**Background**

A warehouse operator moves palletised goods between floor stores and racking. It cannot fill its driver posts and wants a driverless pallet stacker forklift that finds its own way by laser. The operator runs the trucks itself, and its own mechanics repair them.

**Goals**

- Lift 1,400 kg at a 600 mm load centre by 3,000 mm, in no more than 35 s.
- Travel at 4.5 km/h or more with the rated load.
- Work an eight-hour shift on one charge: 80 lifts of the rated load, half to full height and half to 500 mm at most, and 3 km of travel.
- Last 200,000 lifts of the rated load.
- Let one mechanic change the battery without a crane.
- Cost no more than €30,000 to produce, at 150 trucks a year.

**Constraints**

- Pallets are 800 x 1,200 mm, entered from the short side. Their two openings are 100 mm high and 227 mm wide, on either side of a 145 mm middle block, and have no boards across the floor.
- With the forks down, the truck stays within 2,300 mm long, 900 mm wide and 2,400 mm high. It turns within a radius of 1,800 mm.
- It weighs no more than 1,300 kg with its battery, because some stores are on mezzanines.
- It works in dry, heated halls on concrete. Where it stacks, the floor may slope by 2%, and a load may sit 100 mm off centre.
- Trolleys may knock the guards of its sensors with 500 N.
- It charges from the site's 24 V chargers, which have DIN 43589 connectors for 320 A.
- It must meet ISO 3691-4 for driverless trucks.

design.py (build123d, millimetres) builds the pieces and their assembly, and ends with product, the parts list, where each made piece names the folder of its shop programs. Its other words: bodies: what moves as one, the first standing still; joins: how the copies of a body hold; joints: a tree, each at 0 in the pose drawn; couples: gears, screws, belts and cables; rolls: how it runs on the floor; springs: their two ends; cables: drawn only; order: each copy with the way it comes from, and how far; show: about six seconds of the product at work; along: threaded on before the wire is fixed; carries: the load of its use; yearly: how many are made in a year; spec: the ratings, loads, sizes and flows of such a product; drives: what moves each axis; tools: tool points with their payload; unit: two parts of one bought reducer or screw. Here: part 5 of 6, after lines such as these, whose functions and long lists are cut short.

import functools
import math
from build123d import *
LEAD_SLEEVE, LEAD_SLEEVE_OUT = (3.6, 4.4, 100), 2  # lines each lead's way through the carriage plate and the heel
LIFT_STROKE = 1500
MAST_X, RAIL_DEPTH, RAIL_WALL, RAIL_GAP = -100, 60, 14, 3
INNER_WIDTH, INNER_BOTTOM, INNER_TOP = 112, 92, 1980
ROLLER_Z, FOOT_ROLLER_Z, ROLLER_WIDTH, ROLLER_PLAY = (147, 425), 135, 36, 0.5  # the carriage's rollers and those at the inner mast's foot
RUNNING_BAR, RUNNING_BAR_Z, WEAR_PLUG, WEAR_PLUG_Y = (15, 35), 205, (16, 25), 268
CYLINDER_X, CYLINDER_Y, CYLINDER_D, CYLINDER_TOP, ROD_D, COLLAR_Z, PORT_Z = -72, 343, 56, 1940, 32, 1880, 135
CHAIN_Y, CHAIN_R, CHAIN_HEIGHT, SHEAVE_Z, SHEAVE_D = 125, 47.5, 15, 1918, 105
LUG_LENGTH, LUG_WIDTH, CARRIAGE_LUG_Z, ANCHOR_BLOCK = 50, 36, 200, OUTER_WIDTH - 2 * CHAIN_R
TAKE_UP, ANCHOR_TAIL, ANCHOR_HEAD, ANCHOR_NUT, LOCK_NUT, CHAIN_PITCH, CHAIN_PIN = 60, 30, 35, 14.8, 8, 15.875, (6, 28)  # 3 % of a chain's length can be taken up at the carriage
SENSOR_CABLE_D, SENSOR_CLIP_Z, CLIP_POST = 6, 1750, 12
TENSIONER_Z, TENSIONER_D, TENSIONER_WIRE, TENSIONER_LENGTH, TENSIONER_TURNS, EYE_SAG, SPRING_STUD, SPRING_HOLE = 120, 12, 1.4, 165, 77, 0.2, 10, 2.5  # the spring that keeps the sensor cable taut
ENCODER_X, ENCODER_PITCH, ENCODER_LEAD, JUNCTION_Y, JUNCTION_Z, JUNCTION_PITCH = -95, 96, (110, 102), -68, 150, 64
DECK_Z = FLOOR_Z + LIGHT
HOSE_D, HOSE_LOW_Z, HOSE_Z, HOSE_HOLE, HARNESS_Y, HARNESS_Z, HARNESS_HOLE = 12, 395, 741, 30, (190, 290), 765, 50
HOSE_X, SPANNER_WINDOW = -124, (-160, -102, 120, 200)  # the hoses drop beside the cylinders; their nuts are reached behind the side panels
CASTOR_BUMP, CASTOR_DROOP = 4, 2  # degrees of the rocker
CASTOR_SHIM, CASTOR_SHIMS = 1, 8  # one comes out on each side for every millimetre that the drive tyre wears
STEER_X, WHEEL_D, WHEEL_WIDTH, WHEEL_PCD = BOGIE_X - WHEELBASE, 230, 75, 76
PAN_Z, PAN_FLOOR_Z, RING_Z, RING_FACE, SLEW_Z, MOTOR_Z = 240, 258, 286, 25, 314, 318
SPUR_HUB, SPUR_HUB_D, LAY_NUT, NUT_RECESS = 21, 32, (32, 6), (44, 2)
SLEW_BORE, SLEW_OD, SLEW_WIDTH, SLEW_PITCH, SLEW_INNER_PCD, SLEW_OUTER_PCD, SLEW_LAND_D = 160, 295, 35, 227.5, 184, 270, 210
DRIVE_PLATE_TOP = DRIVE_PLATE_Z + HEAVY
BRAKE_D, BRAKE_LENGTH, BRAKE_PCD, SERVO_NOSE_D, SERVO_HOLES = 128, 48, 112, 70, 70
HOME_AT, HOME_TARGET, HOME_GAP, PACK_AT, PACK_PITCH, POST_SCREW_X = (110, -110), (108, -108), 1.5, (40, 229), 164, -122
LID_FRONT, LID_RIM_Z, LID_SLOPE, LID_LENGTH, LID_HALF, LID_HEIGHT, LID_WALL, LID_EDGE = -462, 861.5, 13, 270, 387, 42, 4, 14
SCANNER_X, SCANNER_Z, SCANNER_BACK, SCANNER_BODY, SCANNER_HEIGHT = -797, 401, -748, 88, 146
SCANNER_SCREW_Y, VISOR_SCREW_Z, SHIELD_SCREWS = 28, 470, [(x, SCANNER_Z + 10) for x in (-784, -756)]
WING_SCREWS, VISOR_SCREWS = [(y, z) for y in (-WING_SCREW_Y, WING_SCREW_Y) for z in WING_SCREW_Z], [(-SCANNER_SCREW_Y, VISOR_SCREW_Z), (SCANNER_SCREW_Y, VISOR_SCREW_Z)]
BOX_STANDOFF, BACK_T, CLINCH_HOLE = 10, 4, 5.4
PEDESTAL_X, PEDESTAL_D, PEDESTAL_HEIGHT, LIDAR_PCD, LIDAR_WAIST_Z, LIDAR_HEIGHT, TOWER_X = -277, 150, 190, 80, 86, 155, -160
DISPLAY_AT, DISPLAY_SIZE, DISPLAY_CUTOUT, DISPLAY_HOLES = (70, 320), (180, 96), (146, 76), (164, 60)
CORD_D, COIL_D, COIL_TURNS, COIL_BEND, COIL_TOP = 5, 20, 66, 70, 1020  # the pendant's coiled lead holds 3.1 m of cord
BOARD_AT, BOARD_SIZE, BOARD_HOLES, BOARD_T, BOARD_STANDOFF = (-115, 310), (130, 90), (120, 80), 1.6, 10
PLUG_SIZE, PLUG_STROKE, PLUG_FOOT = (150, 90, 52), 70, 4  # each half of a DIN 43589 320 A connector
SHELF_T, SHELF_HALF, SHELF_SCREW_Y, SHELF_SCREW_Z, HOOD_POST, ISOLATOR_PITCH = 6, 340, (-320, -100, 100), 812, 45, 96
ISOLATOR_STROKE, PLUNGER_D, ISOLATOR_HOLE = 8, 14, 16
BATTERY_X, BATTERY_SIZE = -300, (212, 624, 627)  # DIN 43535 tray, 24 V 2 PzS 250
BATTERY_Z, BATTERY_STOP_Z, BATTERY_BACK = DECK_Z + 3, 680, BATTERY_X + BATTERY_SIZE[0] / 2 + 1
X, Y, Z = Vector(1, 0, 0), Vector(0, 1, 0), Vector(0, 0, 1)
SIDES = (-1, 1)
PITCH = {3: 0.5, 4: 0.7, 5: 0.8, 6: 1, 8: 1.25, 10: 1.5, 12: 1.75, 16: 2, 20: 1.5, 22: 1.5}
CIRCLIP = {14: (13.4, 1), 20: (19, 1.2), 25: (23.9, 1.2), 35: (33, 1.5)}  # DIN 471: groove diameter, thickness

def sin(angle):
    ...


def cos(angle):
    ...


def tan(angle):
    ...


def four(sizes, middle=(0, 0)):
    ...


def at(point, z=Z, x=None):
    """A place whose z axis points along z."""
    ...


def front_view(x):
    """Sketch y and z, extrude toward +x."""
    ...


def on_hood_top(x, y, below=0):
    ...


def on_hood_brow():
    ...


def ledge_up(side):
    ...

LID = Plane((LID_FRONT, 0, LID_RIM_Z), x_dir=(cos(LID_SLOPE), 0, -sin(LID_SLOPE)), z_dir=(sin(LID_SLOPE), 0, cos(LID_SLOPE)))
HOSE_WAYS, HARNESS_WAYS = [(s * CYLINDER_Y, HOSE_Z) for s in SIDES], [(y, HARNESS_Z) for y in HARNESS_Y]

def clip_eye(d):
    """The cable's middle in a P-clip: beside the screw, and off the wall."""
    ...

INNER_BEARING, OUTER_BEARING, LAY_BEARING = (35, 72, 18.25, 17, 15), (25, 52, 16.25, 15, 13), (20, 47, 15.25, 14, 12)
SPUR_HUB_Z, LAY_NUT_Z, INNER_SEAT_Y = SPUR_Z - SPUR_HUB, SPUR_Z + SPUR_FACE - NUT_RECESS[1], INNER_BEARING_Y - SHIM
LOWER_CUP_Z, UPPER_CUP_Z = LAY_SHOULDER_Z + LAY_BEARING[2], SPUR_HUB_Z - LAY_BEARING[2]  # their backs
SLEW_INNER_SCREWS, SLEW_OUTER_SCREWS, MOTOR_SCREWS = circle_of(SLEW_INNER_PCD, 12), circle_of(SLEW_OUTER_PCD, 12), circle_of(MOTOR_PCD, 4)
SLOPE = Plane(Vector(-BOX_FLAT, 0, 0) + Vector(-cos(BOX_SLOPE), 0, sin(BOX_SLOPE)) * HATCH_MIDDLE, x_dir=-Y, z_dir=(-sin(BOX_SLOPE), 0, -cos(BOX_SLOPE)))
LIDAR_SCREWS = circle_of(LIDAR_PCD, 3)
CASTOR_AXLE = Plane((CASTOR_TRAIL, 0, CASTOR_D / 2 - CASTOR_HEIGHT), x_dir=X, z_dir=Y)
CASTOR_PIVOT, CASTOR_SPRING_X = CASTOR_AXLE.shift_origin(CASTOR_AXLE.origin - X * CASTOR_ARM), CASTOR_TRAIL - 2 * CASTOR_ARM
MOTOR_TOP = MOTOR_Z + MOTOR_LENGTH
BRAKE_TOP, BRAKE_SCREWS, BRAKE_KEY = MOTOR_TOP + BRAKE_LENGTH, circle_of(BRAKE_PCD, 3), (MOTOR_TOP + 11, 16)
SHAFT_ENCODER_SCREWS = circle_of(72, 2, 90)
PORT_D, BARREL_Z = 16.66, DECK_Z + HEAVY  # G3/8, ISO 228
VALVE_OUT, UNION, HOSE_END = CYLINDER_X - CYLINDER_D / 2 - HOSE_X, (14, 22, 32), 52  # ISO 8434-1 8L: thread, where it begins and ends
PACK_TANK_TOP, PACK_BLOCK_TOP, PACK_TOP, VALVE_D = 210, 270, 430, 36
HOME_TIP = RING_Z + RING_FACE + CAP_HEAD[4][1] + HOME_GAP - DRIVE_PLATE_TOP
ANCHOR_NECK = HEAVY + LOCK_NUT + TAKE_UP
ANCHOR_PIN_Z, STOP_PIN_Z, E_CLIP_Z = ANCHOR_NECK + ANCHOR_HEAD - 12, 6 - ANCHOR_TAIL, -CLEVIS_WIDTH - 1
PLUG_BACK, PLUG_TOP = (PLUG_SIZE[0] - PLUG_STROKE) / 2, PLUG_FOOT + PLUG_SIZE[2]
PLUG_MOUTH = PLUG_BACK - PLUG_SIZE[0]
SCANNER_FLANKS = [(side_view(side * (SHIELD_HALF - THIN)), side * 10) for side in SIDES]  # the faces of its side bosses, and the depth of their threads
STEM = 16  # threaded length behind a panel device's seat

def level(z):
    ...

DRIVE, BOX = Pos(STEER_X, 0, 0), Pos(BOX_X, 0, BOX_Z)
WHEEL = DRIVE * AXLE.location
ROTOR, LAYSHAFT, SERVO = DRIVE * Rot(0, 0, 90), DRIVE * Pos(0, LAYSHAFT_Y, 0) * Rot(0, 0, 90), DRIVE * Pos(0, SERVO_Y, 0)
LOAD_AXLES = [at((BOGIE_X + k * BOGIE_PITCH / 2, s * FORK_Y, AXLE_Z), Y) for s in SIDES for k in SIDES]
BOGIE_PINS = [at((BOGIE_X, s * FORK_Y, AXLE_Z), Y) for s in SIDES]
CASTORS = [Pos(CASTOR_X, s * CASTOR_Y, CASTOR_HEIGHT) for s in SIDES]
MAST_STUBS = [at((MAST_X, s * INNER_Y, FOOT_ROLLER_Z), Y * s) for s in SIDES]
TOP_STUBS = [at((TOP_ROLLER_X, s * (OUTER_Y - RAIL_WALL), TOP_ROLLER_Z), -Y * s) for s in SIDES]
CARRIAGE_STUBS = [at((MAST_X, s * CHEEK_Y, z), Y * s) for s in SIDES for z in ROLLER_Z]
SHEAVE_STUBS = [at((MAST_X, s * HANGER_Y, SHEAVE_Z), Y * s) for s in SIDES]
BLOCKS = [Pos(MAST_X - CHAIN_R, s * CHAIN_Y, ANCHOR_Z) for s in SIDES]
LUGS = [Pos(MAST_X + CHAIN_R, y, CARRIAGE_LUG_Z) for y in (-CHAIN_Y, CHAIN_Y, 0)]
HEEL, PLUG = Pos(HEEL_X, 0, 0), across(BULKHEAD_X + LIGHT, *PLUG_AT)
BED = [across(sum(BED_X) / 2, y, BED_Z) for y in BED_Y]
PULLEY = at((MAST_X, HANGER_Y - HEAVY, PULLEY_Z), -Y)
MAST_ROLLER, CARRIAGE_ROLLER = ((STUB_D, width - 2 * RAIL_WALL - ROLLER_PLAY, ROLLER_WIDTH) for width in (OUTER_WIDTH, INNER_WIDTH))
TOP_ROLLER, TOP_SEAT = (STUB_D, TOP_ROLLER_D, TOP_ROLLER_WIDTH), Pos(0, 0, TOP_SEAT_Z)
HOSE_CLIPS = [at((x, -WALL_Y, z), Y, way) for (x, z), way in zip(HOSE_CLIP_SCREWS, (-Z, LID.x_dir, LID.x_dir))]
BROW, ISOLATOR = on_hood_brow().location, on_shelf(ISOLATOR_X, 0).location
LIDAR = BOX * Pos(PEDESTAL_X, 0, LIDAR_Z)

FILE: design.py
# ======================================================================== Product

S235, S355, DC01, GEAR_STEEL = "mild steel S235", "structural steel S355", "steel DC01", "case-hardening steel 16MnCr5"
BLACK, RED, ORANGE, PALE, CREAM = "#26282a paint", "#dc3c32 paint", "#e8683a paint", "#c4c4c0 paint", "#d8d2b0 paint"
CHARCOAL, RED_PLASTIC, DARK, ZINC = "#3c3f3e plastic", "#dc3c32 plastic", "black plastic", "zinc steel"


def made(material, finish, *names):
    return {name: {"folder": name.lower().replace(" ", "_"), "material": material, "finish": finish} for name in names}


def unit(name, finish, grams, material="steel", **more):
    return {"bought": name, "finish": finish, "grams": grams, "material": material, **more}


def tapped(d, spots, plane, depth, male=False, pitch=None):
    return [{"male": male, "d": d, "pitch": pitch or PITCH[d], "from": list(plane.from_local_coords(s)), "to": list(plane.from_local_coords((*s, depth)))} for s in spots]


def axial(d, z0, z1, male=False, pitch=None):
    return tapped(d, [(0, 0)], level(z0), z1 - z0, male, pitch)


def operator(name, finish, grams):
    return unit(name, finish, grams, "PA6", threads=axial(22, 0, -STEM, True))


def rings(name, sold_as, grams):
    return {f"{name} inner ring": unit(sold_as, "ground steel", grams * 0.35), f"{name} outer ring": unit(sold_as, "ground steel", grams * 0.65)}


def tapers(name, sizes, grams):
    sold_as = f"taper roller bearing {name}, {sizes[0]} x {sizes[1]} x {sizes[2]}"
    return {f"{name} cone": unit(sold_as, "ground steel", round(grams * 0.66)), f"{name} cup": unit(sold_as, "ground steel", round(grams * 0.34))}


def n(name, *numbers):
    """Copies by number; one number means 1 to that number."""
    return [f"{name}-{k}" for k in (numbers if len(numbers) > 1 else range(1, numbers[0] + 1))]


def span(name, first, last):
    return [f"{name}-{k}" for k in range(first, last + 1)]


def one(*names):
    return [f"{name}-1" for name in names]


MOTOR = "AC traction motor 24 V 1.5 kW 3000 rpm 4.8 N m, B14, with shaft seal"
SERVO_NAME = "steering servo 24 V 400 W with absolute encoder and 50:1 planetary gearbox"
BEVEL_SET = "lapped spiral bevel reducer set 6:42"
BRAKE = "spring-applied brake 16 N m, 24 V 30 W, bore 20"
CYLINDER = "single-acting hydraulic cylinder 40/32 x 1500, 180 bar"
CASTOR = "sprung stabiliser castor 125 x 50 polyurethane, 500 kg, on a rocker with 5 mm of travel and a spring of 400 N/mm, free length 67.5"
BED_ROLLER = "steel conveyor roller 40 x 190 with ball bearings and a 12 mm axle, 160 kg"
CABLE_HANGER = "cable tensioner with a crimped grip for a 6 mm cable; extension spring 1.4 x 12, free length 130, fitted 165, 0.45 N/mm"
CONNECTOR, ISOLATOR_NAME = "battery and charging connector pair DIN 43589, 320 A", "push-pull battery isolator switch 350 A, with detent"
SLEWING = "bolted crossed roller bearing 160 x 295 x 35, static 173 kN"
LIDAR_NAME = "navigation laser scanner 24 V 12 W, 360 degrees, with motor and encoder"
DISPLAY_NAME, WHEEL_NAME = "operator display 4.3 inch, 24 V 5 W, CAN", "polyurethane drive wheel 230 x 75, five bolts, 1200 kg"
MAST_ROLLER_NAME, TOP_ROLLER_NAME, CARRIAGE_ROLLER_NAME = (f"mast guide roller bearing {d} x {outside:g} x {width}, graded to its rail" for d, outside, width in (MAST_ROLLER, TOP_ROLLER, CARRIAGE_ROLLER))
# Screws and nuts of the drive unit, the mast and the castors go in with medium-strength thread locker.
SCREWS = {
    "ISO10642 M12x55": ["Rod screw"], "ISO4762 M12x25": ["Wheel screw"],
    "ISO4762 M10x10": ["Steering stop"], "ISO4762 M10x25": ["Castor screw", "Pack screw", "Top stub screw"], "ISO4762 M10x45": ["Block screw"],
    "ISO4762 M10x30": ["Drive plate screw", "Neck screw", "Skirt screw", "Foot screw"], "ISO4762 M10x40": ["Slewing screw"], "ISO4762 M10x60": ["Pan screw"],
    "ISO4762 M8x16": ["Bulkhead screw", "Shelf screw"], "ISO4762 M8x20": ["Duct screw"], "ISO4762 M8x25": ["Box screw"], "ISO4762 M8x35": ["Motor screw"],
    "ISO4762 M6x10": ["Unit screw"], "ISO4762 M6x16": ["Driver screw", "Post screw", "Lidar screw"], "ISO4762 M6x20": ["Cover screw", "Servo screw"], "ISO4762 M6x25": ["Collar screw"], "ISO4762 M6x60": ["Brake screw", "Plug screw"],
    "ISO4762 M4x6": ["Home target"], "ISO4762 M4x8": ["Encoder screw", "Hose clip screw"], "ISO4762 M4x10": ["Sensor screw", "Clip screw"],
    "ISO7380 M6x8": ["Strip screw"], "ISO7380 M6x12": ["Door screw"], "ISO7380 M6x16": ["Guard screw", "Wing screw"], "ISO7380 M6x30": ["Guard edge screw"], "ISO7380 M5x10": ["Scanner screw"],
    "ISO7380 M4x10": ["Blank screw", "Shield screw"], "ISO7380 M4x8": ["Lip screw", "Hatch screw", "Display screw", "Computer screw"], "ISO7380 M4x5": ["Rail screw"],
    "ISO7380 M3x6": ["Board screw"], "ISO7089 M8": ["Shelf washer"], "ISO4032 M16": ["Anchor nut"], "ISO4035 M16": ["Lock nut"], "ISO4032 M4": ["Blank nut"], "DIN6799 5": ["Chain clip"],
    "CLINCH M4": ["Clinch nut"], "ORING 152x2.5": ["Cover seal"],
}

PIECES = {
    **made(S355, BLACK, "Leg", "Leg tie", "Leg end", "Leg cheek", "Near outer rail", "Far outer rail", "Inner rail", "Mast tie", "Anchor tie", "Inner tie", "Mast head", "Sheave hanger", "Chain lug",
           "Cylinder foot", "Cylinder collar", "Carriage plate", "Carriage cheek", "Drive plate", "Gear pan", "Mast gusset", "Anchor block", "Castor bracket"), **made("wear steel 450 HB", BLACK, "Running bar"),
    **made(S235, BLACK, "Deck", "Bulkhead", "Back wall", "Near side plate", "Far side plate", "Battery guide", "Battery door", "Skirt bracket", "Shelf", "Scanner post", "Ledge tab", "Roller cradle", "Battery stop"),
    **made(S355, "steel", "Stub"), **made(S355, RED, "Bogie plate"), **made(S355, PALE, "Fork", "Fork bar"), **made(S235, PALE, "Lead conduit"), **made(DC01, "#4a4f50 paint", "Side strip"),
    **made("steel C45", ZINC, "Bogie pin", "Roller axle", "Sheave", "Top stub"), **made("steel C45", BLACK, "Housing cover"), **made("steel C45", "steel", "Ring gear"), **made("alloy steel 42CrMo4", "steel", "Wheel axle"),
    **made(GEAR_STEEL, "steel", "Motor pinion", "Spur gear", "Steering pinion"), **made("free-cutting steel 11SMnPb30", ZINC, "Sheave spacer", "Layshaft spacer", "Roller spacer"),
    **made("ductile iron", BLACK, "Gear housing"), **made("ductile iron", RED, "Skirt"), **made("aluminium 5052-H32", "aluminium", "Heat plate"),
    **made("acetal (POM)", DARK, "Side pad", "Cable pulley"), **made("ABS", CHARCOAL, "Hood", "Battery lid", "Tiller blank"), **made("ABS", RED_PLASTIC, "Near panel", "Far panel"), **made("PC", "clear", "Mast guard"),
    **made(DC01, CREAM, "Scanner shield", "Shield floor", "Scanner visor"), **made(DC01, "#8a8d8c paint", "Pendant holder"), **made(DC01, ZINC, "Castor shim"), **made("stainless steel 304", "stainless steel", "Pad shim"),
    **made(DC01, ORANGE, "Box back", "Box wrap", "Box top", "Box floor", "Hatch"), **made(S235, ORANGE, "Pedestal", "Pedestal cap", "Duct", "Duct tab"), **made("FR4", "green", "Interface board"),
    **{name: {"bought": size} for size, names in SCREWS.items() for name in names},
    **{f"Circlip {d}": unit(f"shaft circlip DIN 471 {d} x {t}", "blackened steel", round(d * d * t / 400, 1), "spring steel", flexible=True) for d, (_, t) in CIRCLIP.items()},
    "Bore circlip": unit("bore circlip DIN 472 47 x 1.75, groove 49.5 x 1.85", "blackened steel", 6.5, "spring steel", flexible=True),
    **tapers("30204", LAY_BEARING, 120), **tapers("30205", OUTER_BEARING, 150), **tapers("30207", INNER_BEARING, 320),
    **{f"6204 {ring} ring": {"bought": "BEARING 6204"} for ring in ("inner", "outer")}, **rings("6007", "ball bearing 6007-2RS, 35 x 62 x 14", 160),
    "Mast roller hub": unit(MAST_ROLLER_NAME, "ground steel", 430), "Mast roller": unit(MAST_ROLLER_NAME, "ground steel", 1500),

    "Top roller hub": unit(TOP_ROLLER_NAME, "ground steel", 210), "Top roller": unit(TOP_ROLLER_NAME, "ground steel", 680),
    "Wear plug": unit("brass set screw ISO 4026 M16 x 25, flat point", "brass", 36, "brass", threads=axial(16, 1, WEAR_PLUG[1], True)),
    "Carriage roller hub": unit(CARRIAGE_ROLLER_NAME, "ground steel", 290), "Carriage roller": unit(CARRIAGE_ROLLER_NAME, "ground steel", 950),
    "Cone shim": unit("shim ring DIN 988 20 x 28 x 0.5", "steel", 1.2), "Layshaft shim": unit("shim ring DIN 988 37 x 47 x 0.5", "steel", 2.6), "Axle shim": unit("shim ring DIN 988 42 x 52 x 0.5", "steel", 2.9),
    "Pan dowel": unit("parallel pin ISO 8734, 8 x 24, hardened", "ground steel", 9), "Crown shim": unit("shim ring DIN 988 56 x 72 x 0.5", "steel", 6.3),
    "Layshaft nut": unit("slotted lock nut DIN 981 KM4, M20 x 1", "steel", 20, threads=axial(20, 0, LAY_NUT[1], pitch=1)),
    "Breather": unit("gearbox breather valve M10 x 1, oil-tight", "brass", 18, "brass", threads=axial(10, 0, -8, True, 1)),
    "Oil plug": unit("screw plug DIN908 M12x1.5, steel, hexagon socket 6", ZINC, 14, threads=axial(12, 0, -12, True, 1.5)), "Plug ring": unit("flat sealing ring DIN 7603 12 x 16 x 1.5, copper", "copper", 1.1, "copper"),
    "Hood screw": unit("flanged button head screw ISO 7380-2 M6 x 12", "blackened steel", 4.5, threads=axial(6, 0, -12, True)),
    "Panel screw": unit("flanged button head screw ISO 7380-2 M6 x 25", "blackened steel", 7.4, threads=axial(6, 0, -25, True)),
    "Lid screw": unit("knurled shoulder thumb screw M5, shoulder 8 x 6, head 20 x 4", "blackened steel", 13, threads=axial(5, 0, -6, True)),
    "Harness clip": unit("nylon cable clamp for a 10 mm cable, M4", DARK, 1, "PA6"), "Pendant clip": unit("nylon cable clamp for a 5 mm cable, M4", DARK, 1, "PA6"),
    "Sensor clip": unit("rubber-lined steel cable clamp for a 6 mm cable, M4", ZINC, 4), "Hose clip": unit("rubber-lined steel cable clamp for 12 mm, M4", ZINC, 6),
    "Clip post": unit("hexagon standoff M4 x 12, male and female", ZINC, 4, threads=axial(4, 0, -8, True) + axial(4, CLIP_POST, 2)),
    "Tension spring": unit(CABLE_HANGER, ZINC, 38, "spring steel", flexible=True), "Cable grip": unit(CABLE_HANGER, ZINC, 4),
    "Spring anchor": unit("spring anchor post M5 with a cross hole", ZINC, 14, threads=axial(5, 0, -SPRING_STUD, True)),
    "Load roller": unit("polyurethane load roller 80 x 70 on a steel core, for two 6204", "#8c8478 plastic", 950, "polyurethane on steel"),
    "Roller shim": unit("support ring DIN 988 20 x 28 x 3", "steel", 7), "Axle pin": unit("spring pin ISO 8752 4 x 40", "blackened steel", 2.5, "spring steel"),
    "Anchor pin": unit("spring pin ISO 8752 4 x 24", "blackened steel", 1.5, "spring steel"),
    **{name: unit("spring pin ISO 8752 6 x 50", "blackened steel", 7, "spring steel") for name in ("Spring pin", "Keeper pin")},
    "Castor plate": unit(CASTOR, ZINC, 1100), "Castor fork": unit(CASTOR, ZINC, 1950), "Castor arm": unit(CASTOR, ZINC, 930), "Castor spring": unit(CASTOR, "blue paint", 230, "spring steel"),
    "Castor wheel": unit(CASTOR, "#b8862e plastic", 1900, "polyurethane on cast iron"),
    "Pulley screw": unit("shoulder screw ISO 7379 12 x 21, M10", "blackened steel", 45, threads=axial(10, 0, -16, True)),
    "Chain anchor": unit("leaf chain anchor bolt M16 for BL534", ZINC, 280, threads=axial(16, -ANCHOR_TAIL, ANCHOR_NECK, True)),
    "Chain end": unit("inner end link of a leaf chain BL534", "blackened steel", 22), "Chain pin": unit("hardened grooved clevis pin 6 x 28 for BL534", "steel", 8),
    "Tip sensor": unit("photoelectric sensor 24 V 0.5 W, fork tip", DARK, 30, "PBT"), "Pallet switch": unit("photoelectric switch 24 V 0.5 W, pallet home", "aluminium", 90, "zinc"),
    "Lead sleeve": unit("PVC insulating sleeving 3.6 x 4.4 x 100", DARK, 0.7, "PVC", flexible=True),
    "Carriage junction": unit("sensor junction box with four cable glands", DARK, 120, "PBT"), "Body junction": unit("two-channel CAN safety module with valve, brake and contactor outputs and an encoder input, 24 V 3 W", "grey plastic", 350, "PBT"),
    "Height encoder": unit("absolute draw-wire encoder 3.5 m, CAN, 24 V 1 W", "aluminium", 900, "aluminium"),
    "Zone reader": unit("two-channel safety transponder reader PL d, 24 V 2 W, for transponders in the floor", DARK, 350, "PBT"),
    "Cylinder barrel": unit(CYLINDER, "#3a3c3e paint", 13000, threads=tapped(PORT_D, [(0, PORT_Z)], front_view(-CYLINDER_D / 2), 15, pitch=1.337) + axial(10, BARREL_Z - 15, BARREL_Z + 9)),
    "Piston rod": unit(CYLINDER, "chrome", 11500, threads=axial(12, INNER_TOP, INNER_TOP - 28)),
    "Burst valve": unit("hose burst valve G3/8 in a banjo elbow 8L", ZINC, 190, threads=axial(PORT_D, 0, -12, True, 1.337) + tapped(UNION[0], [(0, VALVE_OUT)], front_view(UNION[2]), -12, True, 1.5)),
    "Hose end": unit("crimped hose end DN6 with an 8L swivel nut", ZINC, 55, threads=axial(UNION[0], 0, UNION[2] - UNION[1], pitch=1.5)),
    "Power pack": unit("hydraulic power pack 24 V 3 kW, 8.5 l/min, relief 150 bar, 6 l tank, proportional lowering valve, holding valve, contactor and 200 A fuse", "#50555a paint", 26000),
    "Slewing outer ring": unit(SLEWING, "ground steel", 6546), "Slewing inner ring": unit(SLEWING, "ground steel", 4854, threads=tapped(10, SLEW_INNER_SCREWS, level(0), SLEW_WIDTH)),
    "Traction motor": unit(MOTOR, "aluminium", 11500, threads=tapped(8, MOTOR_SCREWS, level(MOTOR_Z), 18) + tapped(6, BRAKE_SCREWS, level(MOTOR_TOP), -16)), "Traction rotor": unit(MOTOR, "steel", 5500),
    "Brake": unit(BRAKE, ZINC, 2350, threads=tapped(4, SHAFT_ENCODER_SCREWS, level(BRAKE_LENGTH), -10)), "Brake disc": unit(BRAKE, "dark grey paint", 255),
    "Motor encoder": unit("two-channel incremental hollow-shaft encoder 58 mm, 1024 lines, 24 V", "aluminium", 250, "aluminium"),
    "Motor key": unit("parallel key DIN 6885 A 5 x 5 x 16", "steel", 3), "Short key": unit("parallel key DIN 6885 A 6 x 6 x 16", "steel", 4),
    "Steering key": unit("parallel key DIN 6885 A 6 x 6 x 25", "steel", 7), "Crown key": unit("parallel key DIN 6885 A 10 x 8 x 40", "steel", 24), "Layshaft key": unit("parallel key DIN 6885 A 6 x 6 x 32", "steel", 9),
    "Bevel pinion": unit(BEVEL_SET, "steel", 380, threads=axial(20, LAY_NUT_Z - 1, LAY_NUT_Z + LAY_NUT[1], True, 1)), "Crown wheel": unit(BEVEL_SET, "steel", 1450),
    "Axle seal": unit("radial shaft seal DIN 3760 40 x 62 x 7", "black rubber", 20, "rubber NBR"),
    "Wheel rim": unit(WHEEL_NAME, "dark grey paint", 5000, "cast iron"), "Tyre": unit(WHEEL_NAME, "#b8862e plastic", 1200, "polyurethane"),
    "Steering servo": unit(SERVO_NAME, "dark grey paint", 4200), "Steering shaft": unit(SERVO_NAME, "steel", 330),
    "Home switch": unit("inductive proximity switch M12, 24 V", "nickel", 40, "brass", threads=axial(12, 0, HOME_TIP, True, 1)),
    "Traction driver": unit("AC motor controller 24 V 250 A, CAN, with safe torque off", DARK, 1700, "aluminium"),
    "Steering driver": unit("servo driver 24 V 20 A, 60 A peak, CAN, with safe torque off and a 50 A input fuse", DARK, 600, "aluminium"),
    "Main contactor": unit("sealed DC contactor 24 V 350 A with mirror contact", DARK, 550, "PBT"), "Fuse holder": unit("fuse holder with 250 A main fuse and 10 A control fuse", DARK, 220, "PBT"),
    "Battery plug": unit(CONNECTOR, DARK, 520, "PA6"), "Battery socket": unit(CONNECTOR, DARK, 680, "PA6"),
    "Battery roller": unit(BED_ROLLER, ZINC, 620), "Battery roller axle": unit(BED_ROLLER, ZINC, 190),
    "Battery": unit("lead-acid traction battery 24 V 250 Ah, 2 PzS, in its steel tray with a pull handle", "dark grey paint", 212000),
    "Isolator": unit(ISOLATOR_NAME, DARK, 420, "PBT"), "Isolator plunger": unit(ISOLATOR_NAME, ZINC, 30, threads=axial(10, HOOD_POST, HOOD_POST - 20)),
    "Isolator knob": unit("push-pull knob M10", "red plastic", 45, "PA6", threads=axial(10, 0, -16, True)),
    "Hood post": unit("hexagon standoff M6 x 45, male and female", ZINC, 30, threads=axial(6, 0, -SHELF_T, True) + axial(6, HOOD_POST, HOOD_POST - 15)),
    "Board post": unit("hexagon standoff M3 x 10, male and female", "brass", 2, "brass", threads=axial(3, 0, -BACK_T, True) + axial(3, BOARD_STANDOFF, BOARD_STANDOFF - 7.5)),
    "Guard washer": unit("large washer ISO 7093 M6", ZINC, 3), "Panel spacer": unit("shouldered spacer sleeve 6.4 x 14 x 16, collar 3 long", "aluminium", 6, "aluminium"), "Box spacer": unit("spacer sleeve 8.4 x 20 x 10", ZINC, 20), "Panel magnet": unit("pot magnet 20 x 16", "nickel", 38),
    "Guard spacer": unit("spacer sleeve 6.4 x 12 x 12", ZINC, 8), "Wing spacer": unit("spacer sleeve 6.4 x 12 x 4", ZINC, 2.5), "Scanner grommet": unit("rubber grommet for a 20 mm hole", "black rubber", 3, "rubber", flexible=True),
    "Bulkhead grommet": unit("rubber grommet for a 50 mm hole", "black rubber", 11, "rubber", flexible=True), "Hose grommet": unit("rubber grommet for a 30 mm hole", "black rubber", 5, "rubber", flexible=True), "Harness grommet": unit("rubber grommet for a 22 mm hole", "black rubber", 3, "rubber", flexible=True),
    "Lid grommet": unit("rubber grommet for a 25 mm hole", "black rubber", 3, "rubber", flexible=True), "Encoder grommet": unit("rubber grommet for a 16 mm hole", "black rubber", 2, "rubber", flexible=True), "Deck grommet": unit("rubber grommet for a 12 mm hole", "black rubber", 1.5, "rubber", flexible=True), "Duct plug": unit("ribbed tube plug 40 x 40", DARK, 9, "LDPE"),
    "Safety scanner": unit("safety laser scanner 24 V 8 W, 270 degrees", DARK, 1200, "aluminium", threads=[thread for flank in SCANNER_FLANKS for thread in tapped(4, SHIELD_SCREWS, *flank)] + tapped(5, VISOR_SCREWS, front_view(SCANNER_BACK), -10)),
    "Lidar base": unit(LIDAR_NAME, "#5a5f60 paint", 900, "aluminium", threads=tapped(6, LIDAR_SCREWS, level(0), 12)), "Lidar head": unit(LIDAR_NAME, "#5a5f60 plastic", 400, "PC"),
    "Lidar lens": unit(LIDAR_NAME, "#1c3f78 plastic", 15, "glass"), "Lidar lamp": unit(LIDAR_NAME, "#8fe0a8 plastic", 0.5, "PC"),
    "Tower base": operator("signal tower terminal base 60 mm, M22 stem", "#bdb79c plastic", 130), "Tower lamps": unit("LED signal tower head 60 mm, three tiers, 24 V 3 W", "#dfe2de plastic", 170, "PC"),
    "Beacon": operator("amber LED beacon 24 V 2 W, M22 stem", "#d9821e plastic", 120), "Key switch": operator("key switch operator 22 mm", "chrome", 60),
    "Sounder": operator("panel buzzer and horn 24 V 1 W, 98 dB at 1 m, M22 stem", DARK, 45),
    "Stop button": operator("emergency stop button 22 mm, 40 mm head, twist release", "red plastic", 28), "Stop disc": unit("yellow legend disc 60 mm", "yellow plastic", 3, "PVC"),
    "Red button": operator("lit push button 22 mm, 24 V, red", "#8e1c2a plastic", 18), "Amber button": operator("lit push button 22 mm, 24 V, amber", "#f0a020 plastic", 18),
    "White button": operator("lit push button 22 mm, 24 V, white", "white plastic", 18), "Black button": operator("flush push button 22 mm, black", DARK, 15),
    "Legend plate": unit("legend carrier for a 22 mm button", DARK, 2, "PA6"), "Contact block": unit("fixing ring with two contact blocks, 22 mm", "grey plastic", 32, "PA6", threads=axial(22, 0, STEM)),
    "Panel nut": unit("lock nut M22 x 1.5", DARK, 4, "PA6", threads=axial(22, 0, 6)), "Gland nut": unit("lock nut M16 x 1.5", DARK, 2, "PA6", threads=axial(16, 0, 5, pitch=1.5)),
    "Down sensor": operator("overhang distance sensor 24 V 1 W, M22 stem", "#8fa596 plastic", 60),
    "Aerial": unit("Wi-Fi elbow aerial 2.4 GHz, M16 base", DARK, 45, "TPE", threads=axial(16, 0, -STEM, True, 1.5)),
    "Cable gland": unit("cable gland M16 x 1.5 with bend guard", DARK, 12, "PA6", threads=axial(16, 0, -10, True, 1.5)),
    "Sensor gland": unit("cable gland M12 x 1.5", DARK, 5, "PA6", threads=axial(12, 0, -8, True, 1.5)), "Sensor gland nut": unit("lock nut M12 x 1.5", DARK, 1, "PA6", threads=axial(12, 0, 4, pitch=1.5)),
    "Display": unit(DISPLAY_NAME, "#33373a plastic", 380, "ABS", threads=tapped(4, four(DISPLAY_HOLES), level(0), 8)), "Display glass": unit(DISPLAY_NAME, "#6f8f80 plastic", 16, "glass"),
    "Pendant": unit("hand pendant with eight buttons, 24 V, CAN, on a coiled lead that stretches to 2 m", DARK, 420, "ABS"),
    "Computer": unit("fanless navigation computer 24 V 25 W, CAN and Ethernet", "aluminium", 1600, "aluminium"), "DIN rail": unit("top-hat rail EN 60715 35 x 7.5, 380 long", ZINC, 125),
    "DC converter": unit("isolated DC converter 24 V to 24 V 120 W, rail mounted", "aluminium", 510, "PC"), "Safety controller": unit("two-channel safety controller 24 V 4 W, rail mounted", "yellow plastic", 400, "PC"),
    "Radio": unit("Wi-Fi client 24 V 5 W, rail mounted", "grey plastic", 300, "PC"),
}

# ---- Bodies and joints
BODIES = {
    "frame": ["Deck-1"],
    "steering": [*one("Slewing inner ring", "Ring gear", "Traction motor", "Brake", "Motor encoder", "Gear pan", "Gear housing", "Housing cover", "Cover seal", "Breather", "Axle seal", "30207 cup", "30205 cup"),
                 *one("Axle shim", "Crown shim", "Layshaft shim", "Home target", "Steering stop"), *n("Bore circlip", 2), *n("Oil plug", 2), *n("Plug ring", 2), *n("Pan dowel", 4),
                 *span("Slewing screw", 13, 24), *n("Motor screw", 4), *n("Brake screw", 3), *n("Encoder screw", 2), *n("Pan screw", 6), *n("Neck screw", 4), *n("Cover screw", 6), *n("30204 cup", 2)],
    "wheel": [*one("Wheel axle", "Wheel rim", "Tyre", "Crown wheel", "Crown key", "30207 cone", "30205 cone", "Circlip 25"), *n("Wheel screw", 5)],
    "layshaft": [*one("Bevel pinion", "Spur gear", "Layshaft key", "Layshaft nut", "Layshaft spacer", "Cone shim"), *n("30204 cone", 2)],
    "rotor": one("Traction rotor", "Motor pinion", "Motor key", "Circlip 14", "Brake disc", "Short key"),
    "steering pinion": one("Steering shaft", "Steering pinion", "Steering key", "Circlip 20"),
    "mast": [*n("Inner rail", 2), *n("Running bar", 2), *one("Inner tie", "Mast head", "Pulley screw"), *n("Sheave hanger", 2), *n("Stub", 1, 2, 7, 8), *n("Circlip 35", 1, 2, 9, 10), *n("Side pad", 2), *n("Pad shim", 2),
             *n("Mast roller hub", 2), *n("6007 inner ring", 4), *n("Sheave spacer", 2), *n("Keeper pin", 2), *n("Piston rod", 2), *n("Rod screw", 2)],
    "carriage": [*one("Carriage plate", "Pallet switch", "Carriage junction", "Spring anchor", "Tension spring", "Cable grip"), *n("Carriage cheek", 2), *n("Fork", 2), *n("Fork bar", 4), *span("Stub", 3, 6),
                 *span("Circlip 35", 5, 8), *span("Side pad", 5, 8), *span("Pad shim", 5, 8), *n("Carriage roller hub", 4), *n("Chain lug", 3), *n("Tip sensor", 2), *n("Sensor screw", 8), *n("Lead conduit", 2), *n("Lead sleeve", 2),
                 *(copy for name in ("Chain anchor", "Anchor nut", "Lock nut", "Anchor pin", "Chain end", "Chain pin", "Chain clip") for copy in n(name, 3, 4))],
    "cable pulley": ["Cable pulley-1"],
    "lidar head": one("Lidar head", "Lidar lens"),
}
JOINTS = []


def joint(name, on_body, place, kind="hinge", moves=None, parts=None, **more):
    """A joint along the z axis of a place; parts makes a new body for it."""
    if parts:
        BODIES[name] = parts
    JOINTS.append({"name": name, "type": kind, "on": on_body, "moves": moves or name, "at": list(place.position), "axis": [round(v, 6) for v in place.z_axis.direction], **more})


joint("steer", "frame", DRIVE * Pos(0, 0, SLEW_Z), moves="steering", range=[-90, 90])
joint("traction", "steering", WHEEL, moves="wheel")
joint("lift", "frame", Pos(MAST_X, 0, ROLLER_Z[0]), "slide", "mast", range=[0, LIFT_STROKE])
joint("carriage", "mast", Pos(MAST_X, 0, ROLLER_Z[0]), "slide", range=[0, LIFT_STROKE])
joint("lidar", "frame", LIDAR * Pos(0, 0, LIDAR_WAIST_Z), moves="lidar head")
joint("layshaft", "steering", LAYSHAFT * Pos(0, 0, LOWER_CUP_Z))
joint("rotor", "steering", ROTOR * Pos(0, 0, MOTOR_Z))
joint("steering pinion", "frame", SERVO * Pos(0, 0, SLEW_Z))
joint("cable pulley", "mast", PULLEY)
joint("isolator", "frame", ISOLATOR * Pos(0, 0, 30), "slide", parts=one("Isolator plunger", "Isolator knob"), range=[-ISOLATOR_STROKE, 0], holds_by=one("Isolator", "Isolator plunger"))
joint("battery", "frame", at((BATTERY_X, 0, BATTERY_Z), Y), "slide", parts=["Battery-1"], range=[-1, 1], lifts_off=True)  # it lies on its rollers, between the guide and the door's stop
joint("battery socket", "frame", PLUG * at((PLUG_MOUTH, 0, (PLUG_FOOT + PLUG_TOP) / 2), -X), "slide", parts=["Battery socket-1"], range=[0, PLUG_STROKE], comes_out=True)
for k in range(4):
    joint(f"battery roller {k + 1}", "frame", BED[k], parts=[f"Battery roller-{k + 1}"])
    joint(f"carriage roller {k + 1}", "carriage", CARRIAGE_STUBS[k], parts=[f"Carriage roller-{k + 1}"])
for k in range(2):
    pair, four_of = (2 * k + 1, 2 * k + 2), range(4 * k + 1, 4 * k + 5)
    joint(f"sheave {k + 1}", "mast", SHEAVE_STUBS[k], parts=[f"Sheave-{k + 1}", *n("6007 outer ring", *pair)])
    joint(f"mast roller {k + 1}", "mast", MAST_STUBS[k], parts=[f"Mast roller-{k + 1}"])
    joint(f"top roller {k + 1}", "frame", TOP_STUBS[k] * TOP_SEAT, parts=[f"Top roller-{k + 1}"])
    joint(f"castor {k + 1}", "frame", CASTORS[k], parts=[f"Castor fork-{k + 1}", f"Castor spring-{k + 1}"])
    joint(f"castor arm {k + 1}", f"castor {k + 1}", CASTORS[k] * CASTOR_PIVOT.location, parts=[f"Castor arm-{k + 1}"], range=[-CASTOR_BUMP, CASTOR_DROOP], holds_by="load")
    joint(f"castor wheel {k + 1}", f"castor arm {k + 1}", CASTORS[k] * CASTOR_AXLE.location, parts=[f"Castor wheel-{k + 1}"])
    joint(f"bogie {k + 1}", "frame", BOGIE_PINS[k], range=[-4, 4], holds_by="load",
          parts=[*n("Bogie plate", *pair), *n("Roller axle", *pair), *n("Roller spacer", *pair), *n("Axle pin", *four_of), *n("6204 inner ring", *four_of), *n("Roller shim", *four_of)])
    for m in pair:
        joint(f"load roller {m}", f"bogie {k + 1}", LOAD_AXLES[m - 1], parts=[f"Load roller-{m}", *n("6204 outer ring", 2 * m - 1, 2 * m)])

# ---- Joins
JOINS = []


def join(how, *pairs):
    """Each pair is a copy and the copies that it is joined to."""
    JOINS.extend([a, b, how] for a, others in pairs for b in others)


# MAG fillet welds; the fork heels and the rails' feet are bevelled and welded through, the ends of the legs and of their tie are bevelled all round, and the toes are dressed
join("weld", ("Leg tie-1", n("Leg", 2)), ("Deck-1", [*n("Leg", 2), *one("Bulkhead", "Back wall", "Near side plate", "Far side plate", "Near outer rail", "Far outer rail"), *n("Battery guide", 2), *n("Cylinder foot", 2), *n("Roller cradle", 8)]),
     ("Bulkhead-1", [*n("Leg", 2), *n("Castor bracket", 2), *one("Near side plate", "Far side plate")]), ("Back wall-1", one("Near side plate", "Far side plate", "Near outer rail", "Far outer rail", "Battery stop")),
     ("Near outer rail-1", ["Near side plate-1", "Leg-1", "Mast gusset-1", "Cylinder foot-1", *n("Mast tie", 2)]), ("Far outer rail-1", ["Far side plate-1", "Leg-2", "Mast gusset-2", "Cylinder foot-2", *n("Mast tie", 2)]),
     ("Anchor tie-1", one("Near outer rail", "Far outer rail")), ("Mast head-1", n("Inner rail", 2) + n("Sheave hanger", 2)), ("Inner tie-1", n("Inner rail", 2)),
     ("Carriage plate-1", [*n("Carriage cheek", 2), *n("Fork", 2), *n("Fork bar", 4), *n("Chain lug", 3)]),
     ("Box wrap-1", one("Box top", "Box floor")), ("Pedestal-1", one("Box top", "Pedestal cap")), ("Scanner shield-1", ["Shield floor-1"]), ("Duct-1", n("Duct tab", 3)))
for k in (1, 2):
    pair = (2 * k - 1, 2 * k)
    join("weld", (f"Leg end-{k}", [f"Leg-{k}", *n("Leg cheek", *pair)]), (f"Leg-{k}", [f"Mast gusset-{k}"]), (f"Castor bracket-{k}", [f"Skirt bracket-{k}"]), (f"Inner rail-{k}", [f"Stub-{k}", f"Running bar-{k}"]),
         (f"Carriage cheek-{k}", n("Stub", 2 * k + 1, 2 * k + 2)), (f"Sheave hanger-{k}", [f"Stub-{k + 6}"]), (f"Scanner post-{k}", [f"Ledge tab-{k}"]), (f"Fork-{k}", [*n("Fork bar", *pair), f"Lead conduit-{k}"]))
    join("press", (f"Sheave-{k}", n("6007 outer ring", *pair)), (f"Stub-{k}", [f"Side pad-{k}"]), (f"Top stub-{k}", [f"Side pad-{k + 2}"]))
for k in range(1, 5):
    pair = (2 * k - 1, 2 * k)
    join("press", (f"Leg cheek-{k}", [f"Spring pin-{k}"]), (f"Stub-{k + 2}", [f"Side pad-{k + 4}"]), (f"Load roller-{k}", n("6204 outer ring", *pair)), (f"Bogie plate-{k}", n("Axle pin", *pair)),
         (f"Chain anchor-{k}", [f"Anchor pin-{k}"]))
join("press", ("Gear housing-1", ["Axle seal-1"]), ("Wheel axle-1", one("30207 cone", "Crown wheel", "30205 cone")), ("Bevel pinion-1", n("30204 cone", 2)), ("Sheave hanger-2", n("Keeper pin", 2)),
     ("Duct-1", ["Duct plug-1"]), ("Box floor-1", n("Clinch nut", 4)), ("Pendant holder-1", n("Clinch nut", 5, 6)))
join("glue", ("Carriage plate-1", n("Lead sleeve", 2)))
join("linked", ("Tension spring-1", ["Spring anchor-1"]))
join("snap", ("DIN rail-1", one("DC converter", "Safety controller", "Radio")))
join("snap", ("Tower base-1", ["Tower lamps-1"]))  # the tower's own bayonet, drawn as a bead
join("glue", ("Near panel-1", n("Panel magnet", 1, 2)), ("Far panel-1", n("Panel magnet", 3, 4)))
join("glue", ("Wheel rim-1", ["Tyre-1"]))  # the wheel's maker casts the tyre on its primed rim
join("magnet", ("Near side plate-1", n("Panel magnet", 1, 2)), ("Far side plate-1", n("Panel magnet", 3, 4)))
join("rests", ("Pendant-1", ["Pendant holder-1"]), *((f"Battery roller axle-{k}", n("Roller cradle", 2 * k - 1, 2 * k)) for k in range(1, 5)))


# ---- Order of assembly
def put(names, way=None, travel=60):
    step = {"put": [names] if isinstance(names, str) else list(names)}
    return {**step, "from": [round(v, 5) for v in way], "travel": travel} if way else step


def along(name, *moves):
    return {"put": [name], "path": [list(m) for m in moves]}


def group(name, *steps):
    return {"group": name, "steps": list(steps)}


def bearing(size, k, way, travel=60):
    return put([f"{size} inner ring-{k}", f"{size} outer ring-{k}"], way, travel)


def taper(size, k, way, travel=60):
    return put([f"{size} cone-{k}", f"{size} cup-{k}"], way, travel)


def bogie_steps(k):
    pair = (2 * k - 1, 2 * k)
    rollers = [group(f"roller {m}", put(f"Load roller-{m}"), bearing(6204, 2 * m - 1, -Y), put(f"Roller spacer-{m}", Y), bearing(6204, 2 * m, Y), put(f"Roller axle-{m}", Y, 100),
                     put(f"Roller shim-{2 * m - 1}", -Y), put(f"Roller shim-{2 * m}", Y)) for m in pair]
    return [*rollers, group(f"bogie {k}", put(f"Bogie plate-{pair[0]}"), *(put(f"@roller {m}", Y) for m in pair), put(f"Bogie plate-{pair[1]}", Y), put(span("Axle pin", 4 * k - 3, 4 * k), Z)),
            put(f"@bogie {k}", Z, 100), put(f"Bogie pin-{k}", -Y, 150), put(n("Spring pin", *pair), Z, 70)]


def roller_steps(name, k, stub, way):
    """A guide roller, its circlip and its side pad."""
    return [put([f"{name} hub-{k}", f"{name}-{k}"], way), *(put(f"{part}-{stub}", way, 20) for part in ("Circlip 35", "Pad shim", "Side pad"))]


def top_roller_steps(k, way):
    """It drops into the outer rail while the inner mast still hangs on the hoist."""
    hoisted = [copy for body, parts in BODIES.items() if body.startswith(("mast", "carriage", "sheave", "cable pulley")) for copy in parts if not copy.startswith(("Piston rod", "Rod screw"))]
    return [group(f"top roller {k}", put(f"Top stub-{k}"), *roller_steps("Top roller", k, k + 2, -way)),
            {**along(f"@top roller {k}", Z * 95, X * 55, way * 150), "aside": {copy: [0, 0, 200] for copy in hoisted}}, put(n("Top stub screw", 2 * k - 1, 2 * k), way)]


def sheave_steps(k, way):
    return [group(f"sheave {k}", put(f"Sheave-{k}"), bearing(6007, 2 * k - 1, -way), put(f"Sheave spacer-{k}", way), bearing(6007, 2 * k, way)), along(f"@sheave {k}", way * 42.5, X * 130), put(f"Circlip 35-{k + 8}", way, 20)]


def anchor_steps(k):
    return [group(f"anchor {k}", put(f"Chain anchor-{k}"), put(f"Lock nut-{k}", -Z, 120), put(f"Chain end-{k}", Z), put(f"Chain pin-{k}", Y), put(f"Chain clip-{k}", -X, 20)),
            put(f"@anchor {k}", Z, 110), put(f"Anchor nut-{k}", -Z, 35), put(f"Anchor pin-{k}", Y if k % 2 else -Y, 25)]


def both(name, first=1, count=1, travel=60):
    """Copies that go on from the near side, then their partners from the far side."""
    return [put(span(name, first + k * count, first + (k + 1) * count - 1), Y * s, travel) for k, s in enumerate(SIDES)]


HOOD_UP, BROW_OUT, SLOPE_OUT = on_hood_top(0, 0).z_dir, on_hood_brow().z_dir, SLOPE.z_dir
ORDER = [
    # Chassis weldment
    group("legs", put("Leg tie-1"), *both("Leg")), put("Deck-1"), put("@legs", -Z), put(n("Leg end", 2), X), put(n("Leg cheek", 4), X), put(one("Near outer rail", "Far outer rail"), Z), put(n("Mast gusset", 2), X),
    put(n("Roller cradle", 8), -Z), put(n("Cylinder foot", 2), Z), put("Back wall-1", -X), put("Battery stop-1", -X),
    put([*n("Mast tie", 2), "Anchor tie-1"], -X), put(n("Battery guide", 2), Z), put("Bulkhead-1", -X), put("Near side plate-1", -Y, 100), put("Far side plate-1", Y, 100),
    put(n("Castor bracket", 2), -X), put(n("Skirt bracket", 2), -X, 100),
    put(n("Bulkhead grommet", 2) + n("Hose grommet", 3) + ["Encoder grommet-1"], X, 20), put("Deck grommet-1", Z, 20), put(one("Harness clip", "Pendant clip"), -X), put(n("Clip screw", 2), -X),
    put(n("Hose clip", 3), Y), put(n("Hose clip screw", 3), Y),
    *bogie_steps(1), *bogie_steps(2), *(put([f"Battery roller axle-{k}", f"Battery roller-{k}"], Z) for k in range(1, 5)),
    *(put(n("Castor shim", k, k + CASTOR_SHIMS), -Z, 180) for k in range(CASTOR_SHIMS, 0, -1)),
    *(put([f"Castor {part}-{k}" for part in ("plate", "fork", "arm", "spring", "wheel")], -Z, 180) for k in (1, 2)), put(n("Castor screw", 8), -Z),
    # Mast
    put("Height encoder-1", Z), put(n("Unit screw", 11, 12), Z), put("Zone reader-1", -Z), put(n("Unit screw", 15, 16), -Z),
    *(group(f"cylinder {k}", put([f"Cylinder barrel-{k}", f"Piston rod-{k}"]), put(f"Burst valve-{k}", -X)) for k in (1, 2)), *(put(f"@cylinder {k}", Z, 1850) for k in (1, 2)),
    put(n("Foot screw", 2), -Z), *both("Cylinder collar", travel=80), *both("Collar screw", count=2), put(n("Hose end", 2), Z),
    group("carriage", put("Carriage plate-1"), put(n("Carriage cheek", 2), -X), put(n("Chain lug", 3), -X), *both("Stub", 3, 2),
          *(group(f"fork {k}", put(f"Fork-{k}"), put(f"Lead conduit-{k}", -Z), put(n("Fork bar", 2 * k - 1, 2 * k), -Z)) for k in (1, 2)), put("@fork 1", X), put("@fork 2", X),
          *(step for k, way in enumerate((-Y, -Y, Y, Y), 1) for step in roller_steps("Carriage roller", k, k + 4, way)), *anchor_steps(3), *anchor_steps(4), put(n("Tip sensor", 2), -Z), put(n("Sensor screw", 4), -Z),
          put(one("Pallet switch", "Carriage junction"), -X), put(span("Sensor screw", 5, 8), -X), put(n("Lead sleeve", 2), -X, LEAD_SLEEVE[2]),
          put("Spring anchor-1", -X), put(one("Tension spring", "Cable grip"), -X)),
    group("inner mast", put("Mast head-1"), put(n("Sheave hanger", 2), -Z), *both("Stub", 7, travel=20), put(n("Inner rail", 2), -Z), put("Inner tie-1", -X), *both("Stub"), *both("Running bar"),
          *sheave_steps(1, -Y), *sheave_steps(2, Y), put("Cable pulley-1", -Y), put("Pulley screw-1", -Y), put(n("Keeper pin", 2), -Y),
          *roller_steps("Mast roller", 1, 1, -Y), *roller_steps("Mast roller", 2, 2, Y), put("@carriage", -Z, 500)),
    put("@inner mast", Z, 1950), *top_roller_steps(1, -Y), *top_roller_steps(2, Y), put(n("Wear plug", 2), -X), put(n("Lock nut", 5, 6), -X), put(n("Rod screw", 2), Z, 80),
    put("Clip post-1", X), put("Sensor clip-1", X), put("Clip screw-3", X),
    *(group(f"block {k}", put(f"Anchor block-{k}"), *anchor_steps(k)) for k in (1, 2)), *(put(f"@block {k}", X, 150) for k in (1, 2)), put(n("Block screw", 4), X),
    # Power electrics
    group("electrics", put("Heat plate-1"), put(one("Traction driver", "Steering driver", "Fuse holder") + n("Main contactor", 2), -X), put(n("Driver screw", 4) + n("Unit screw", 8), -X)),
    put("@electrics", -X), put(n("Bulkhead screw", 4), -X), put("Body junction-1", -X), put(n("Unit screw", 9, 10), -X),
    # Drive unit
    group("layshaft", put("Bevel pinion-1"), taper(30204, 1, Z, 100)),
    group("gearbox", put("Gear housing-1"), put("Axle seal-1", Y, 110), put("Crown shim-1", Y, 100), taper(30207, 1, Y, 100), put("Wheel axle-1", -Y, 120), along("Crown key-1", Z * 8, Y * 80), put("Crown wheel-1", Y, 90), taper(30205, 1, Y),
          put("Circlip 25-1", Y, 20), group("cover", put("Housing cover-1"), put("Axle shim-1", -Y, 30), put("Cover seal-1", -Y, 30)), put("@cover", Y), put(n("Cover screw", 6) + ["Plug ring-1"], Y), put("Oil plug-1", Y),
          put(n("Pan dowel", 3, 4), Z), *(put(name, Z, 90) for name in ("@layshaft", "Layshaft shim-1", *n("Bore circlip", 2), "Layshaft spacer-1", "Cone shim-1")), taper(30204, 2, Z, 70),
          group("pan", put("Gear pan-1"), put(n("Pan dowel", 2), Z), put(["Plug ring-2", "Breather-1"], -Y), put("Oil plug-2", -Y)), put("@pan", Z), put(n("Neck screw", 4), Z),
          along("Layshaft key-1", Y * 5, Z * 50), put("Spur gear-1", Z), put("Layshaft nut-1", Z, 20)),
    group("motor", put(one("Traction motor", "Traction rotor")), put("Short key-1", Y, 20), put(one("Brake", "Brake disc"), Z, 90), put(n("Brake screw", 3), Z, 80), put("Motor encoder-1", Z), put(n("Encoder screw", 2), Z)),
    group("servo", put(one("Steering servo", "Steering shaft")), put("Steering key-1", X, 20), put("Steering pinion-1", -Z), put("Circlip 20-1", -Z, 20)),
    *(group(f"post {k}", put(f"Scanner post-{k}"), put(f"Ledge tab-{k}", -X)) for k in (1, 2)),
    group("drive", put("Drive plate-1"), put(one("Slewing outer ring", "Slewing inner ring"), -Z), put(n("Slewing screw", 12), -Z), group("ring gear", put("Ring gear-1"), put("Home target-1", Z)), put("@ring gear", -Z), put(span("Slewing screw", 13, 24), -Z),
          put("Steering stop-1", Z), put("@motor", Z, 130), put(n("Motor screw", 4), -Z), put("Motor key-1", Y, 20), put("Motor pinion-1", -Z), put("Circlip 14-1", -Z, 20), put("@gearbox", -Z), put(n("Pan screw", 6), -Z, 75),
          put(one("Wheel rim", "Tyre"), -Y), put(n("Wheel screw", 5), -Y), put("@servo", Z, 100), put(n("Servo screw", 4), Z), put("Home switch-1", Z, 70), put("@post 1", Z), put("@post 2", Z), put(n("Post screw", 4), Z)),
    put("@drive", -X, 400), put(n("Drive plate screw", 6), Z), along("Power pack-1", Z * 12, X * -15, Y * 250), put(n("Pack screw", 2), Z),
    put("Skirt-1", -X, 280), put(n("Skirt screw", 4), Z),
    group("shelf", put("Shelf-1"), put(one("Isolator", "Isolator plunger"), HOOD_UP), put(n("Unit screw", 13, 14), HOOD_UP), put(n("Hood post", 3), HOOD_UP)), put("@shelf", Z, 100),
    put(n("Shelf washer", 4), -X), put(n("Shelf screw", 4), -X), put("Battery plug-1", X), put(n("Plug screw", 2), X, 70),
    # Guard, duct and control box
    put(n("Guard spacer", 3), -X), put("Mast guard-1", -X, 20), put(n("Guard washer", 9), -X), put(n("Guard screw", 6) + n("Guard edge screw", 3), -X), put(n("Box spacer", 6), -X),
    group("duct", put("Duct-1"), put(n("Duct tab", 3), X), put("Duct plug-1", Z), put("Harness grommet-2", -Y, 20)), put("@duct", -X), put(n("Duct screw", 2), -X),
    group("box back", put("Box back-1"), put("Sensor gland-1", -X), put("Sensor gland nut-1", X), put(one("Computer", "DIN rail"), -X), put(n("Computer screw", 4) + n("Rail screw", 2), -X),
          put(one("DC converter", "Safety controller", "Radio"), -X), put(n("Board post", 4), -X),
          put("Interface board-1", -X), put(n("Board screw", 4), -X)),
    put("@box back", -X), put(n("Box screw", 4), -X),
    group("floor", put("Box floor-1"), put(n("Clinch nut", 4), -SLOPE_OUT)), group("holder", put("Pendant holder-1"), put(n("Clinch nut", 5, 6), -Y)),
    group("box", put("Box wrap-1"), put("Box top-1", Z), put("@floor", -Z), put("Pedestal-1", Z), put("Pedestal cap-1", Z),
          put(one("Lidar base", "Lidar lamp", "Lidar head", "Lidar lens"), Z), put(n("Lidar screw", 3), -Z), put("Tower base-1", Z), put("Panel nut-3", -Z, 20), put("Tower lamps-1", Z),
          put(one("Display", "Display glass"), -X), put(n("Display screw", 4), X), put(n("Legend plate", 3), -X), put(one("Red button", "Amber button", "White button") + n("Black button", 3), -X), put(n("Contact block", 6), X),
          *both("Beacon"), *both("Stop disc"), *both("Stop button"), put("Aerial-1", -Y), put("Sounder-1", Y), put(["Panel nut-1", "Contact block-7", "Gland nut-1"], Y, 20), put([*n("Panel nut", 2, 5), "Contact block-8"], -Y, 20),
          put("Cable gland-1", -Z), put("Gland nut-2", Z, 15), put("Harness grommet-1", Y, 20), put("@holder", -Y), put(n("Hatch screw", 5, 6), Y, 20)),
    put("@box", -X, 380), put(n("Lip screw", 3), Z), put(span("Lip screw", 4, 6), -Z),
    group("hatch", put("Hatch-1"), put("Down sensor-1", SLOPE_OUT), put("Panel nut-4", -SLOPE_OUT)), put("@hatch", SLOPE_OUT), put(n("Hatch screw", 4), SLOPE_OUT), along("Pendant-1", Z * 135, X * -40, Y * -100),
    # Battery and covers
    put("Battery-1", -Y, 720), along("Battery socket-1", -Y * (PLUG_STROKE + 5), Z * -20, Y * -300), put("Battery door-1", -Y, 80), put(n("Door screw", 8), -Y),
    group("hood", put("Hood-1"), put("Tiller blank-1", BROW_OUT), put("Key switch-1", BROW_OUT), put("Contact block-9", -BROW_OUT),
          put(n("Blank screw", 4), BROW_OUT), put(n("Blank nut", 4), -BROW_OUT), put("Scanner grommet-1", -X, 20)),
    along("@hood", Z * 110, X * -400), put(n("Hood screw", 3), HOOD_UP), *(put(f"Hood screw-{k}", ledge_up(s)) for k, s in enumerate(SIDES, 4)), put(n("Wing spacer", 4), -X),
    group("scanner back", put("Safety scanner-1"), put("Scanner visor-1", X), put(n("Scanner screw", 2), X)),
    group("scanner", put("Scanner shield-1"), put("Shield floor-1", -Z), put("@scanner back", Z, 120), *both("Shield screw", count=2)), put("@scanner", -X, 150), put(n("Wing screw", 4), -X),
    put("Isolator knob-1", HOOD_UP),
    *(group(f"{side} panel", put(f"{side} panel-1"), put(n("Panel magnet", 2 * k + 1, 2 * k + 2) + n("Panel spacer", 2 * k + 1, 2 * k + 2), way)) for k, (side, way) in enumerate((("Near", Y), ("Far", -Y)))),
    put("@Near panel", -Y), put("@Far panel", Y), *both("Panel screw", count=2), *both("Side strip"), *both("Strip screw", count=2),
    group("lid", put("Battery lid-1"), put("Lid grommet-1", LID.z_dir)), along("@lid", Z * 150, X * -400), *both("Lid screw"),
]


# ---- Cables, hoses and chains
#
# Supply rails
#   Traction rail, 24 V from the battery: 320 A plug, 350 A isolator, 250 A fuse, two 350 A main contactors in series, traction driver's B+ stud, in 50 mm2; back from its B- stud to the plug.
#     The safety controller frees the pump only at standstill, with the traction driver's torque off. So the plug carries 110 A driving (250 A at both motors' peak) or 170 A lifting (210 A with steering).
#   Control rail, 24 V 10 A, from the fuse holder and so ahead of the contactors: body junction, key switch, duct harness; back from the body junction to the B- stud.
#   Clean rail, 24 V 5 A from the DC converter: computer, safety controller, radio, lidar, display, interface board.
# Loads and inputs
#   Traction motor, 80 A rated, 200 A peak: traction driver, three 16 mm2 phases. Its brake, 1.3 A: a safety output of the body junction. Its encoder: a lead to the driver and one to the body junction.
#   Steering servo, 20 A, 40 A peak, and its encoder: steering driver, a cable each; it is fed from the two studs. Home switch: body junction.
#   Each main contactor's coil and mirror contact, and each driver's safe torque off: body junction, a lead each.
#   Pump motor, 160 A: traction rail, through the pack's own 200 A fuse and contactor. That coil and both valves, 1 A each: safety outputs of the body junction.
#   Safety scanner, zone reader, height encoder, key switch and pendant: body junction, which reaches the safety controller by the hanging cable.
#   Fork tip sensors and pallet switch: carriage junction, then over the cable pulley to the safety controller.
#   Both stop buttons, two channels each: safety controller. A stop drops both contactors, takes the torque off both drivers, and cuts both poles of the brake and of the valves, which close by their springs.
#     A contactor that has welded shows at its mirror contact and bars the next start.
#   Sounder, 40 mA: interface board. It sounds for 2 s before each start, pulses while the truck runs forks first, and is the pendant's horn.
#   Beacons, signal tower and the lit buttons' lamps: interface board. All six buttons' contacts and the down sensor: safety controller. Aerial: radio.
CABLES = []

def run(d, *corners):
    """Straight runs between corners, with round bends. A body's name or a bend radius among the corners holds for the points that follow."""
    body, bend, points, bodies, bends = "frame", 3.3 * d, [], [], []
    for corner in corners:
        if isinstance(corner, str):
            body = corner
        elif isinstance(corner, (int, float)):
            bend = corner
        else:
            points.append(Vector(corner))
            bodies.append(body)
            bends.append(bend)
    ways = [(b - a).normalized() for a, b in zip(points, points[1:])]
    through = [(bodies[0], points[0], ways[0])]
    for body, bend, point, before, after in zip(bodies[1:], bends[1:], points[1:], ways, ways[1:]):
        reach = bend * tan(before.get_angle(after) / 2)
        through += [(body, point - before * reach, before), (body, point + after * reach, after)]
    through.append((bodies[-1], points[-1], ways[-1]))
    return [stop for k, stop in enumerate(through) if k == 0 or (stop[1] - through[k - 1][1]).length > 0.5]


def coil(*corners):
    """The quarter turns of a coiled lead, as its maker sets them by heat, round a line through corners of one x."""
    axis, r, count, through = Wire(FilletPolyline(*corners, radius=COIL_BEND).edges()), (COIL_D - CORD_D) / 2, 4 * COIL_TURNS, []
    for k in range(count + 1):
        ahead = axis % (k / count)
        out = ahead.cross(X) * cos(90 * k) + X * sin(90 * k)
        through.append(("frame", axis @ (k / count) + out * r, (out.cross(ahead) * (math.pi * r / 2) + ahead * (axis.length / count)).normalized()))
    return through


def lay(d, through, finish="black rubber"):
    CABLES.append({"d": d, "finish": finish, "through": [[body, [round(v, 2) for v in point], [round(v, 4) for v in way]] for body, point, way in through]})


def cable(d, *corners, finish="black rubber"):
    lay(d, run(d, *corners), finish)


def spots(place, *points):
    return [(place * Pos(*point)).position for point in points]


def over_pulley(y, z):
    return ["mast", CHAIN_R, (MAST_X - CHAIN_R, y, z + CHAIN_R), (MAST_X + CHAIN_R, y, z + CHAIN_R), "carriage"]


# Leaf chains BL534, 49 kN breaking load each, drawn as round cables between their end links
CHAIN_START = (0, 0, ANCHOR_PIN_Z + CHAIN_PITCH + CHAIN_HEIGHT / 2)
for fixed, moving in zip(BLOCKS, LUGS):
    cable(CHAIN_HEIGHT, *spots(fixed, CHAIN_START), *over_pulley(fixed.position.Y, SHEAVE_Z), *spots(moving, CHAIN_START), finish="blackened steel")
# The height encoder's wire
cable(1, (ENCODER_X + 30, 0, DECK_Z + 80), "carriage", (ENCODER_X + 30, 0, CARRIAGE_LUG_Z), finish="steel")

# Thermoplastic hydraulic hoses DN6, 210 bar, from the valve block to the burst valves, clear of the battery's way; drawn as cables, without their bore
BLOCK_X, BLOCK_Y, BLOCK_Z = STEER_X + PACK_AT[0], PACK_AT[1], DRIVE_PLATE_TOP + PACK_TANK_TOP + 32
FAR_HOSE = [(BLOCK_X, BLOCK_Y + 60, BLOCK_Z), (BLOCK_X, CYLINDER_Y, BLOCK_Z), (BLOCK_X, CYLINDER_Y, HOSE_Z)]
RISER, LINTEL, LINTEL_END = (spots(clip, (0, *clip_eye(HOSE_D)))[0] for clip in HOSE_CLIPS)
NEAR_HOSE = [(BLOCK_X + 60, 200, BLOCK_Z - 15), (-436, 200, BLOCK_Z - 15), (-436, 200, HOSE_LOW_Z), (RISER.X, RISER.Y, HOSE_LOW_Z),
             LINTEL + LID.x_dir * ((RISER.X - LINTEL.X) / cos(LID_SLOPE)), LINTEL_END + LID.x_dir * 32, (-204, -CYLINDER_Y, HOSE_Z)]  # over the doorway
for start, (y, z) in zip((NEAR_HOSE, FAR_HOSE), HOSE_WAYS):
    cable(HOSE_D, 40, *start, (HOSE_X, y, z), (HOSE_X, y, PORT_Z + UNION[1] + HOSE_END))
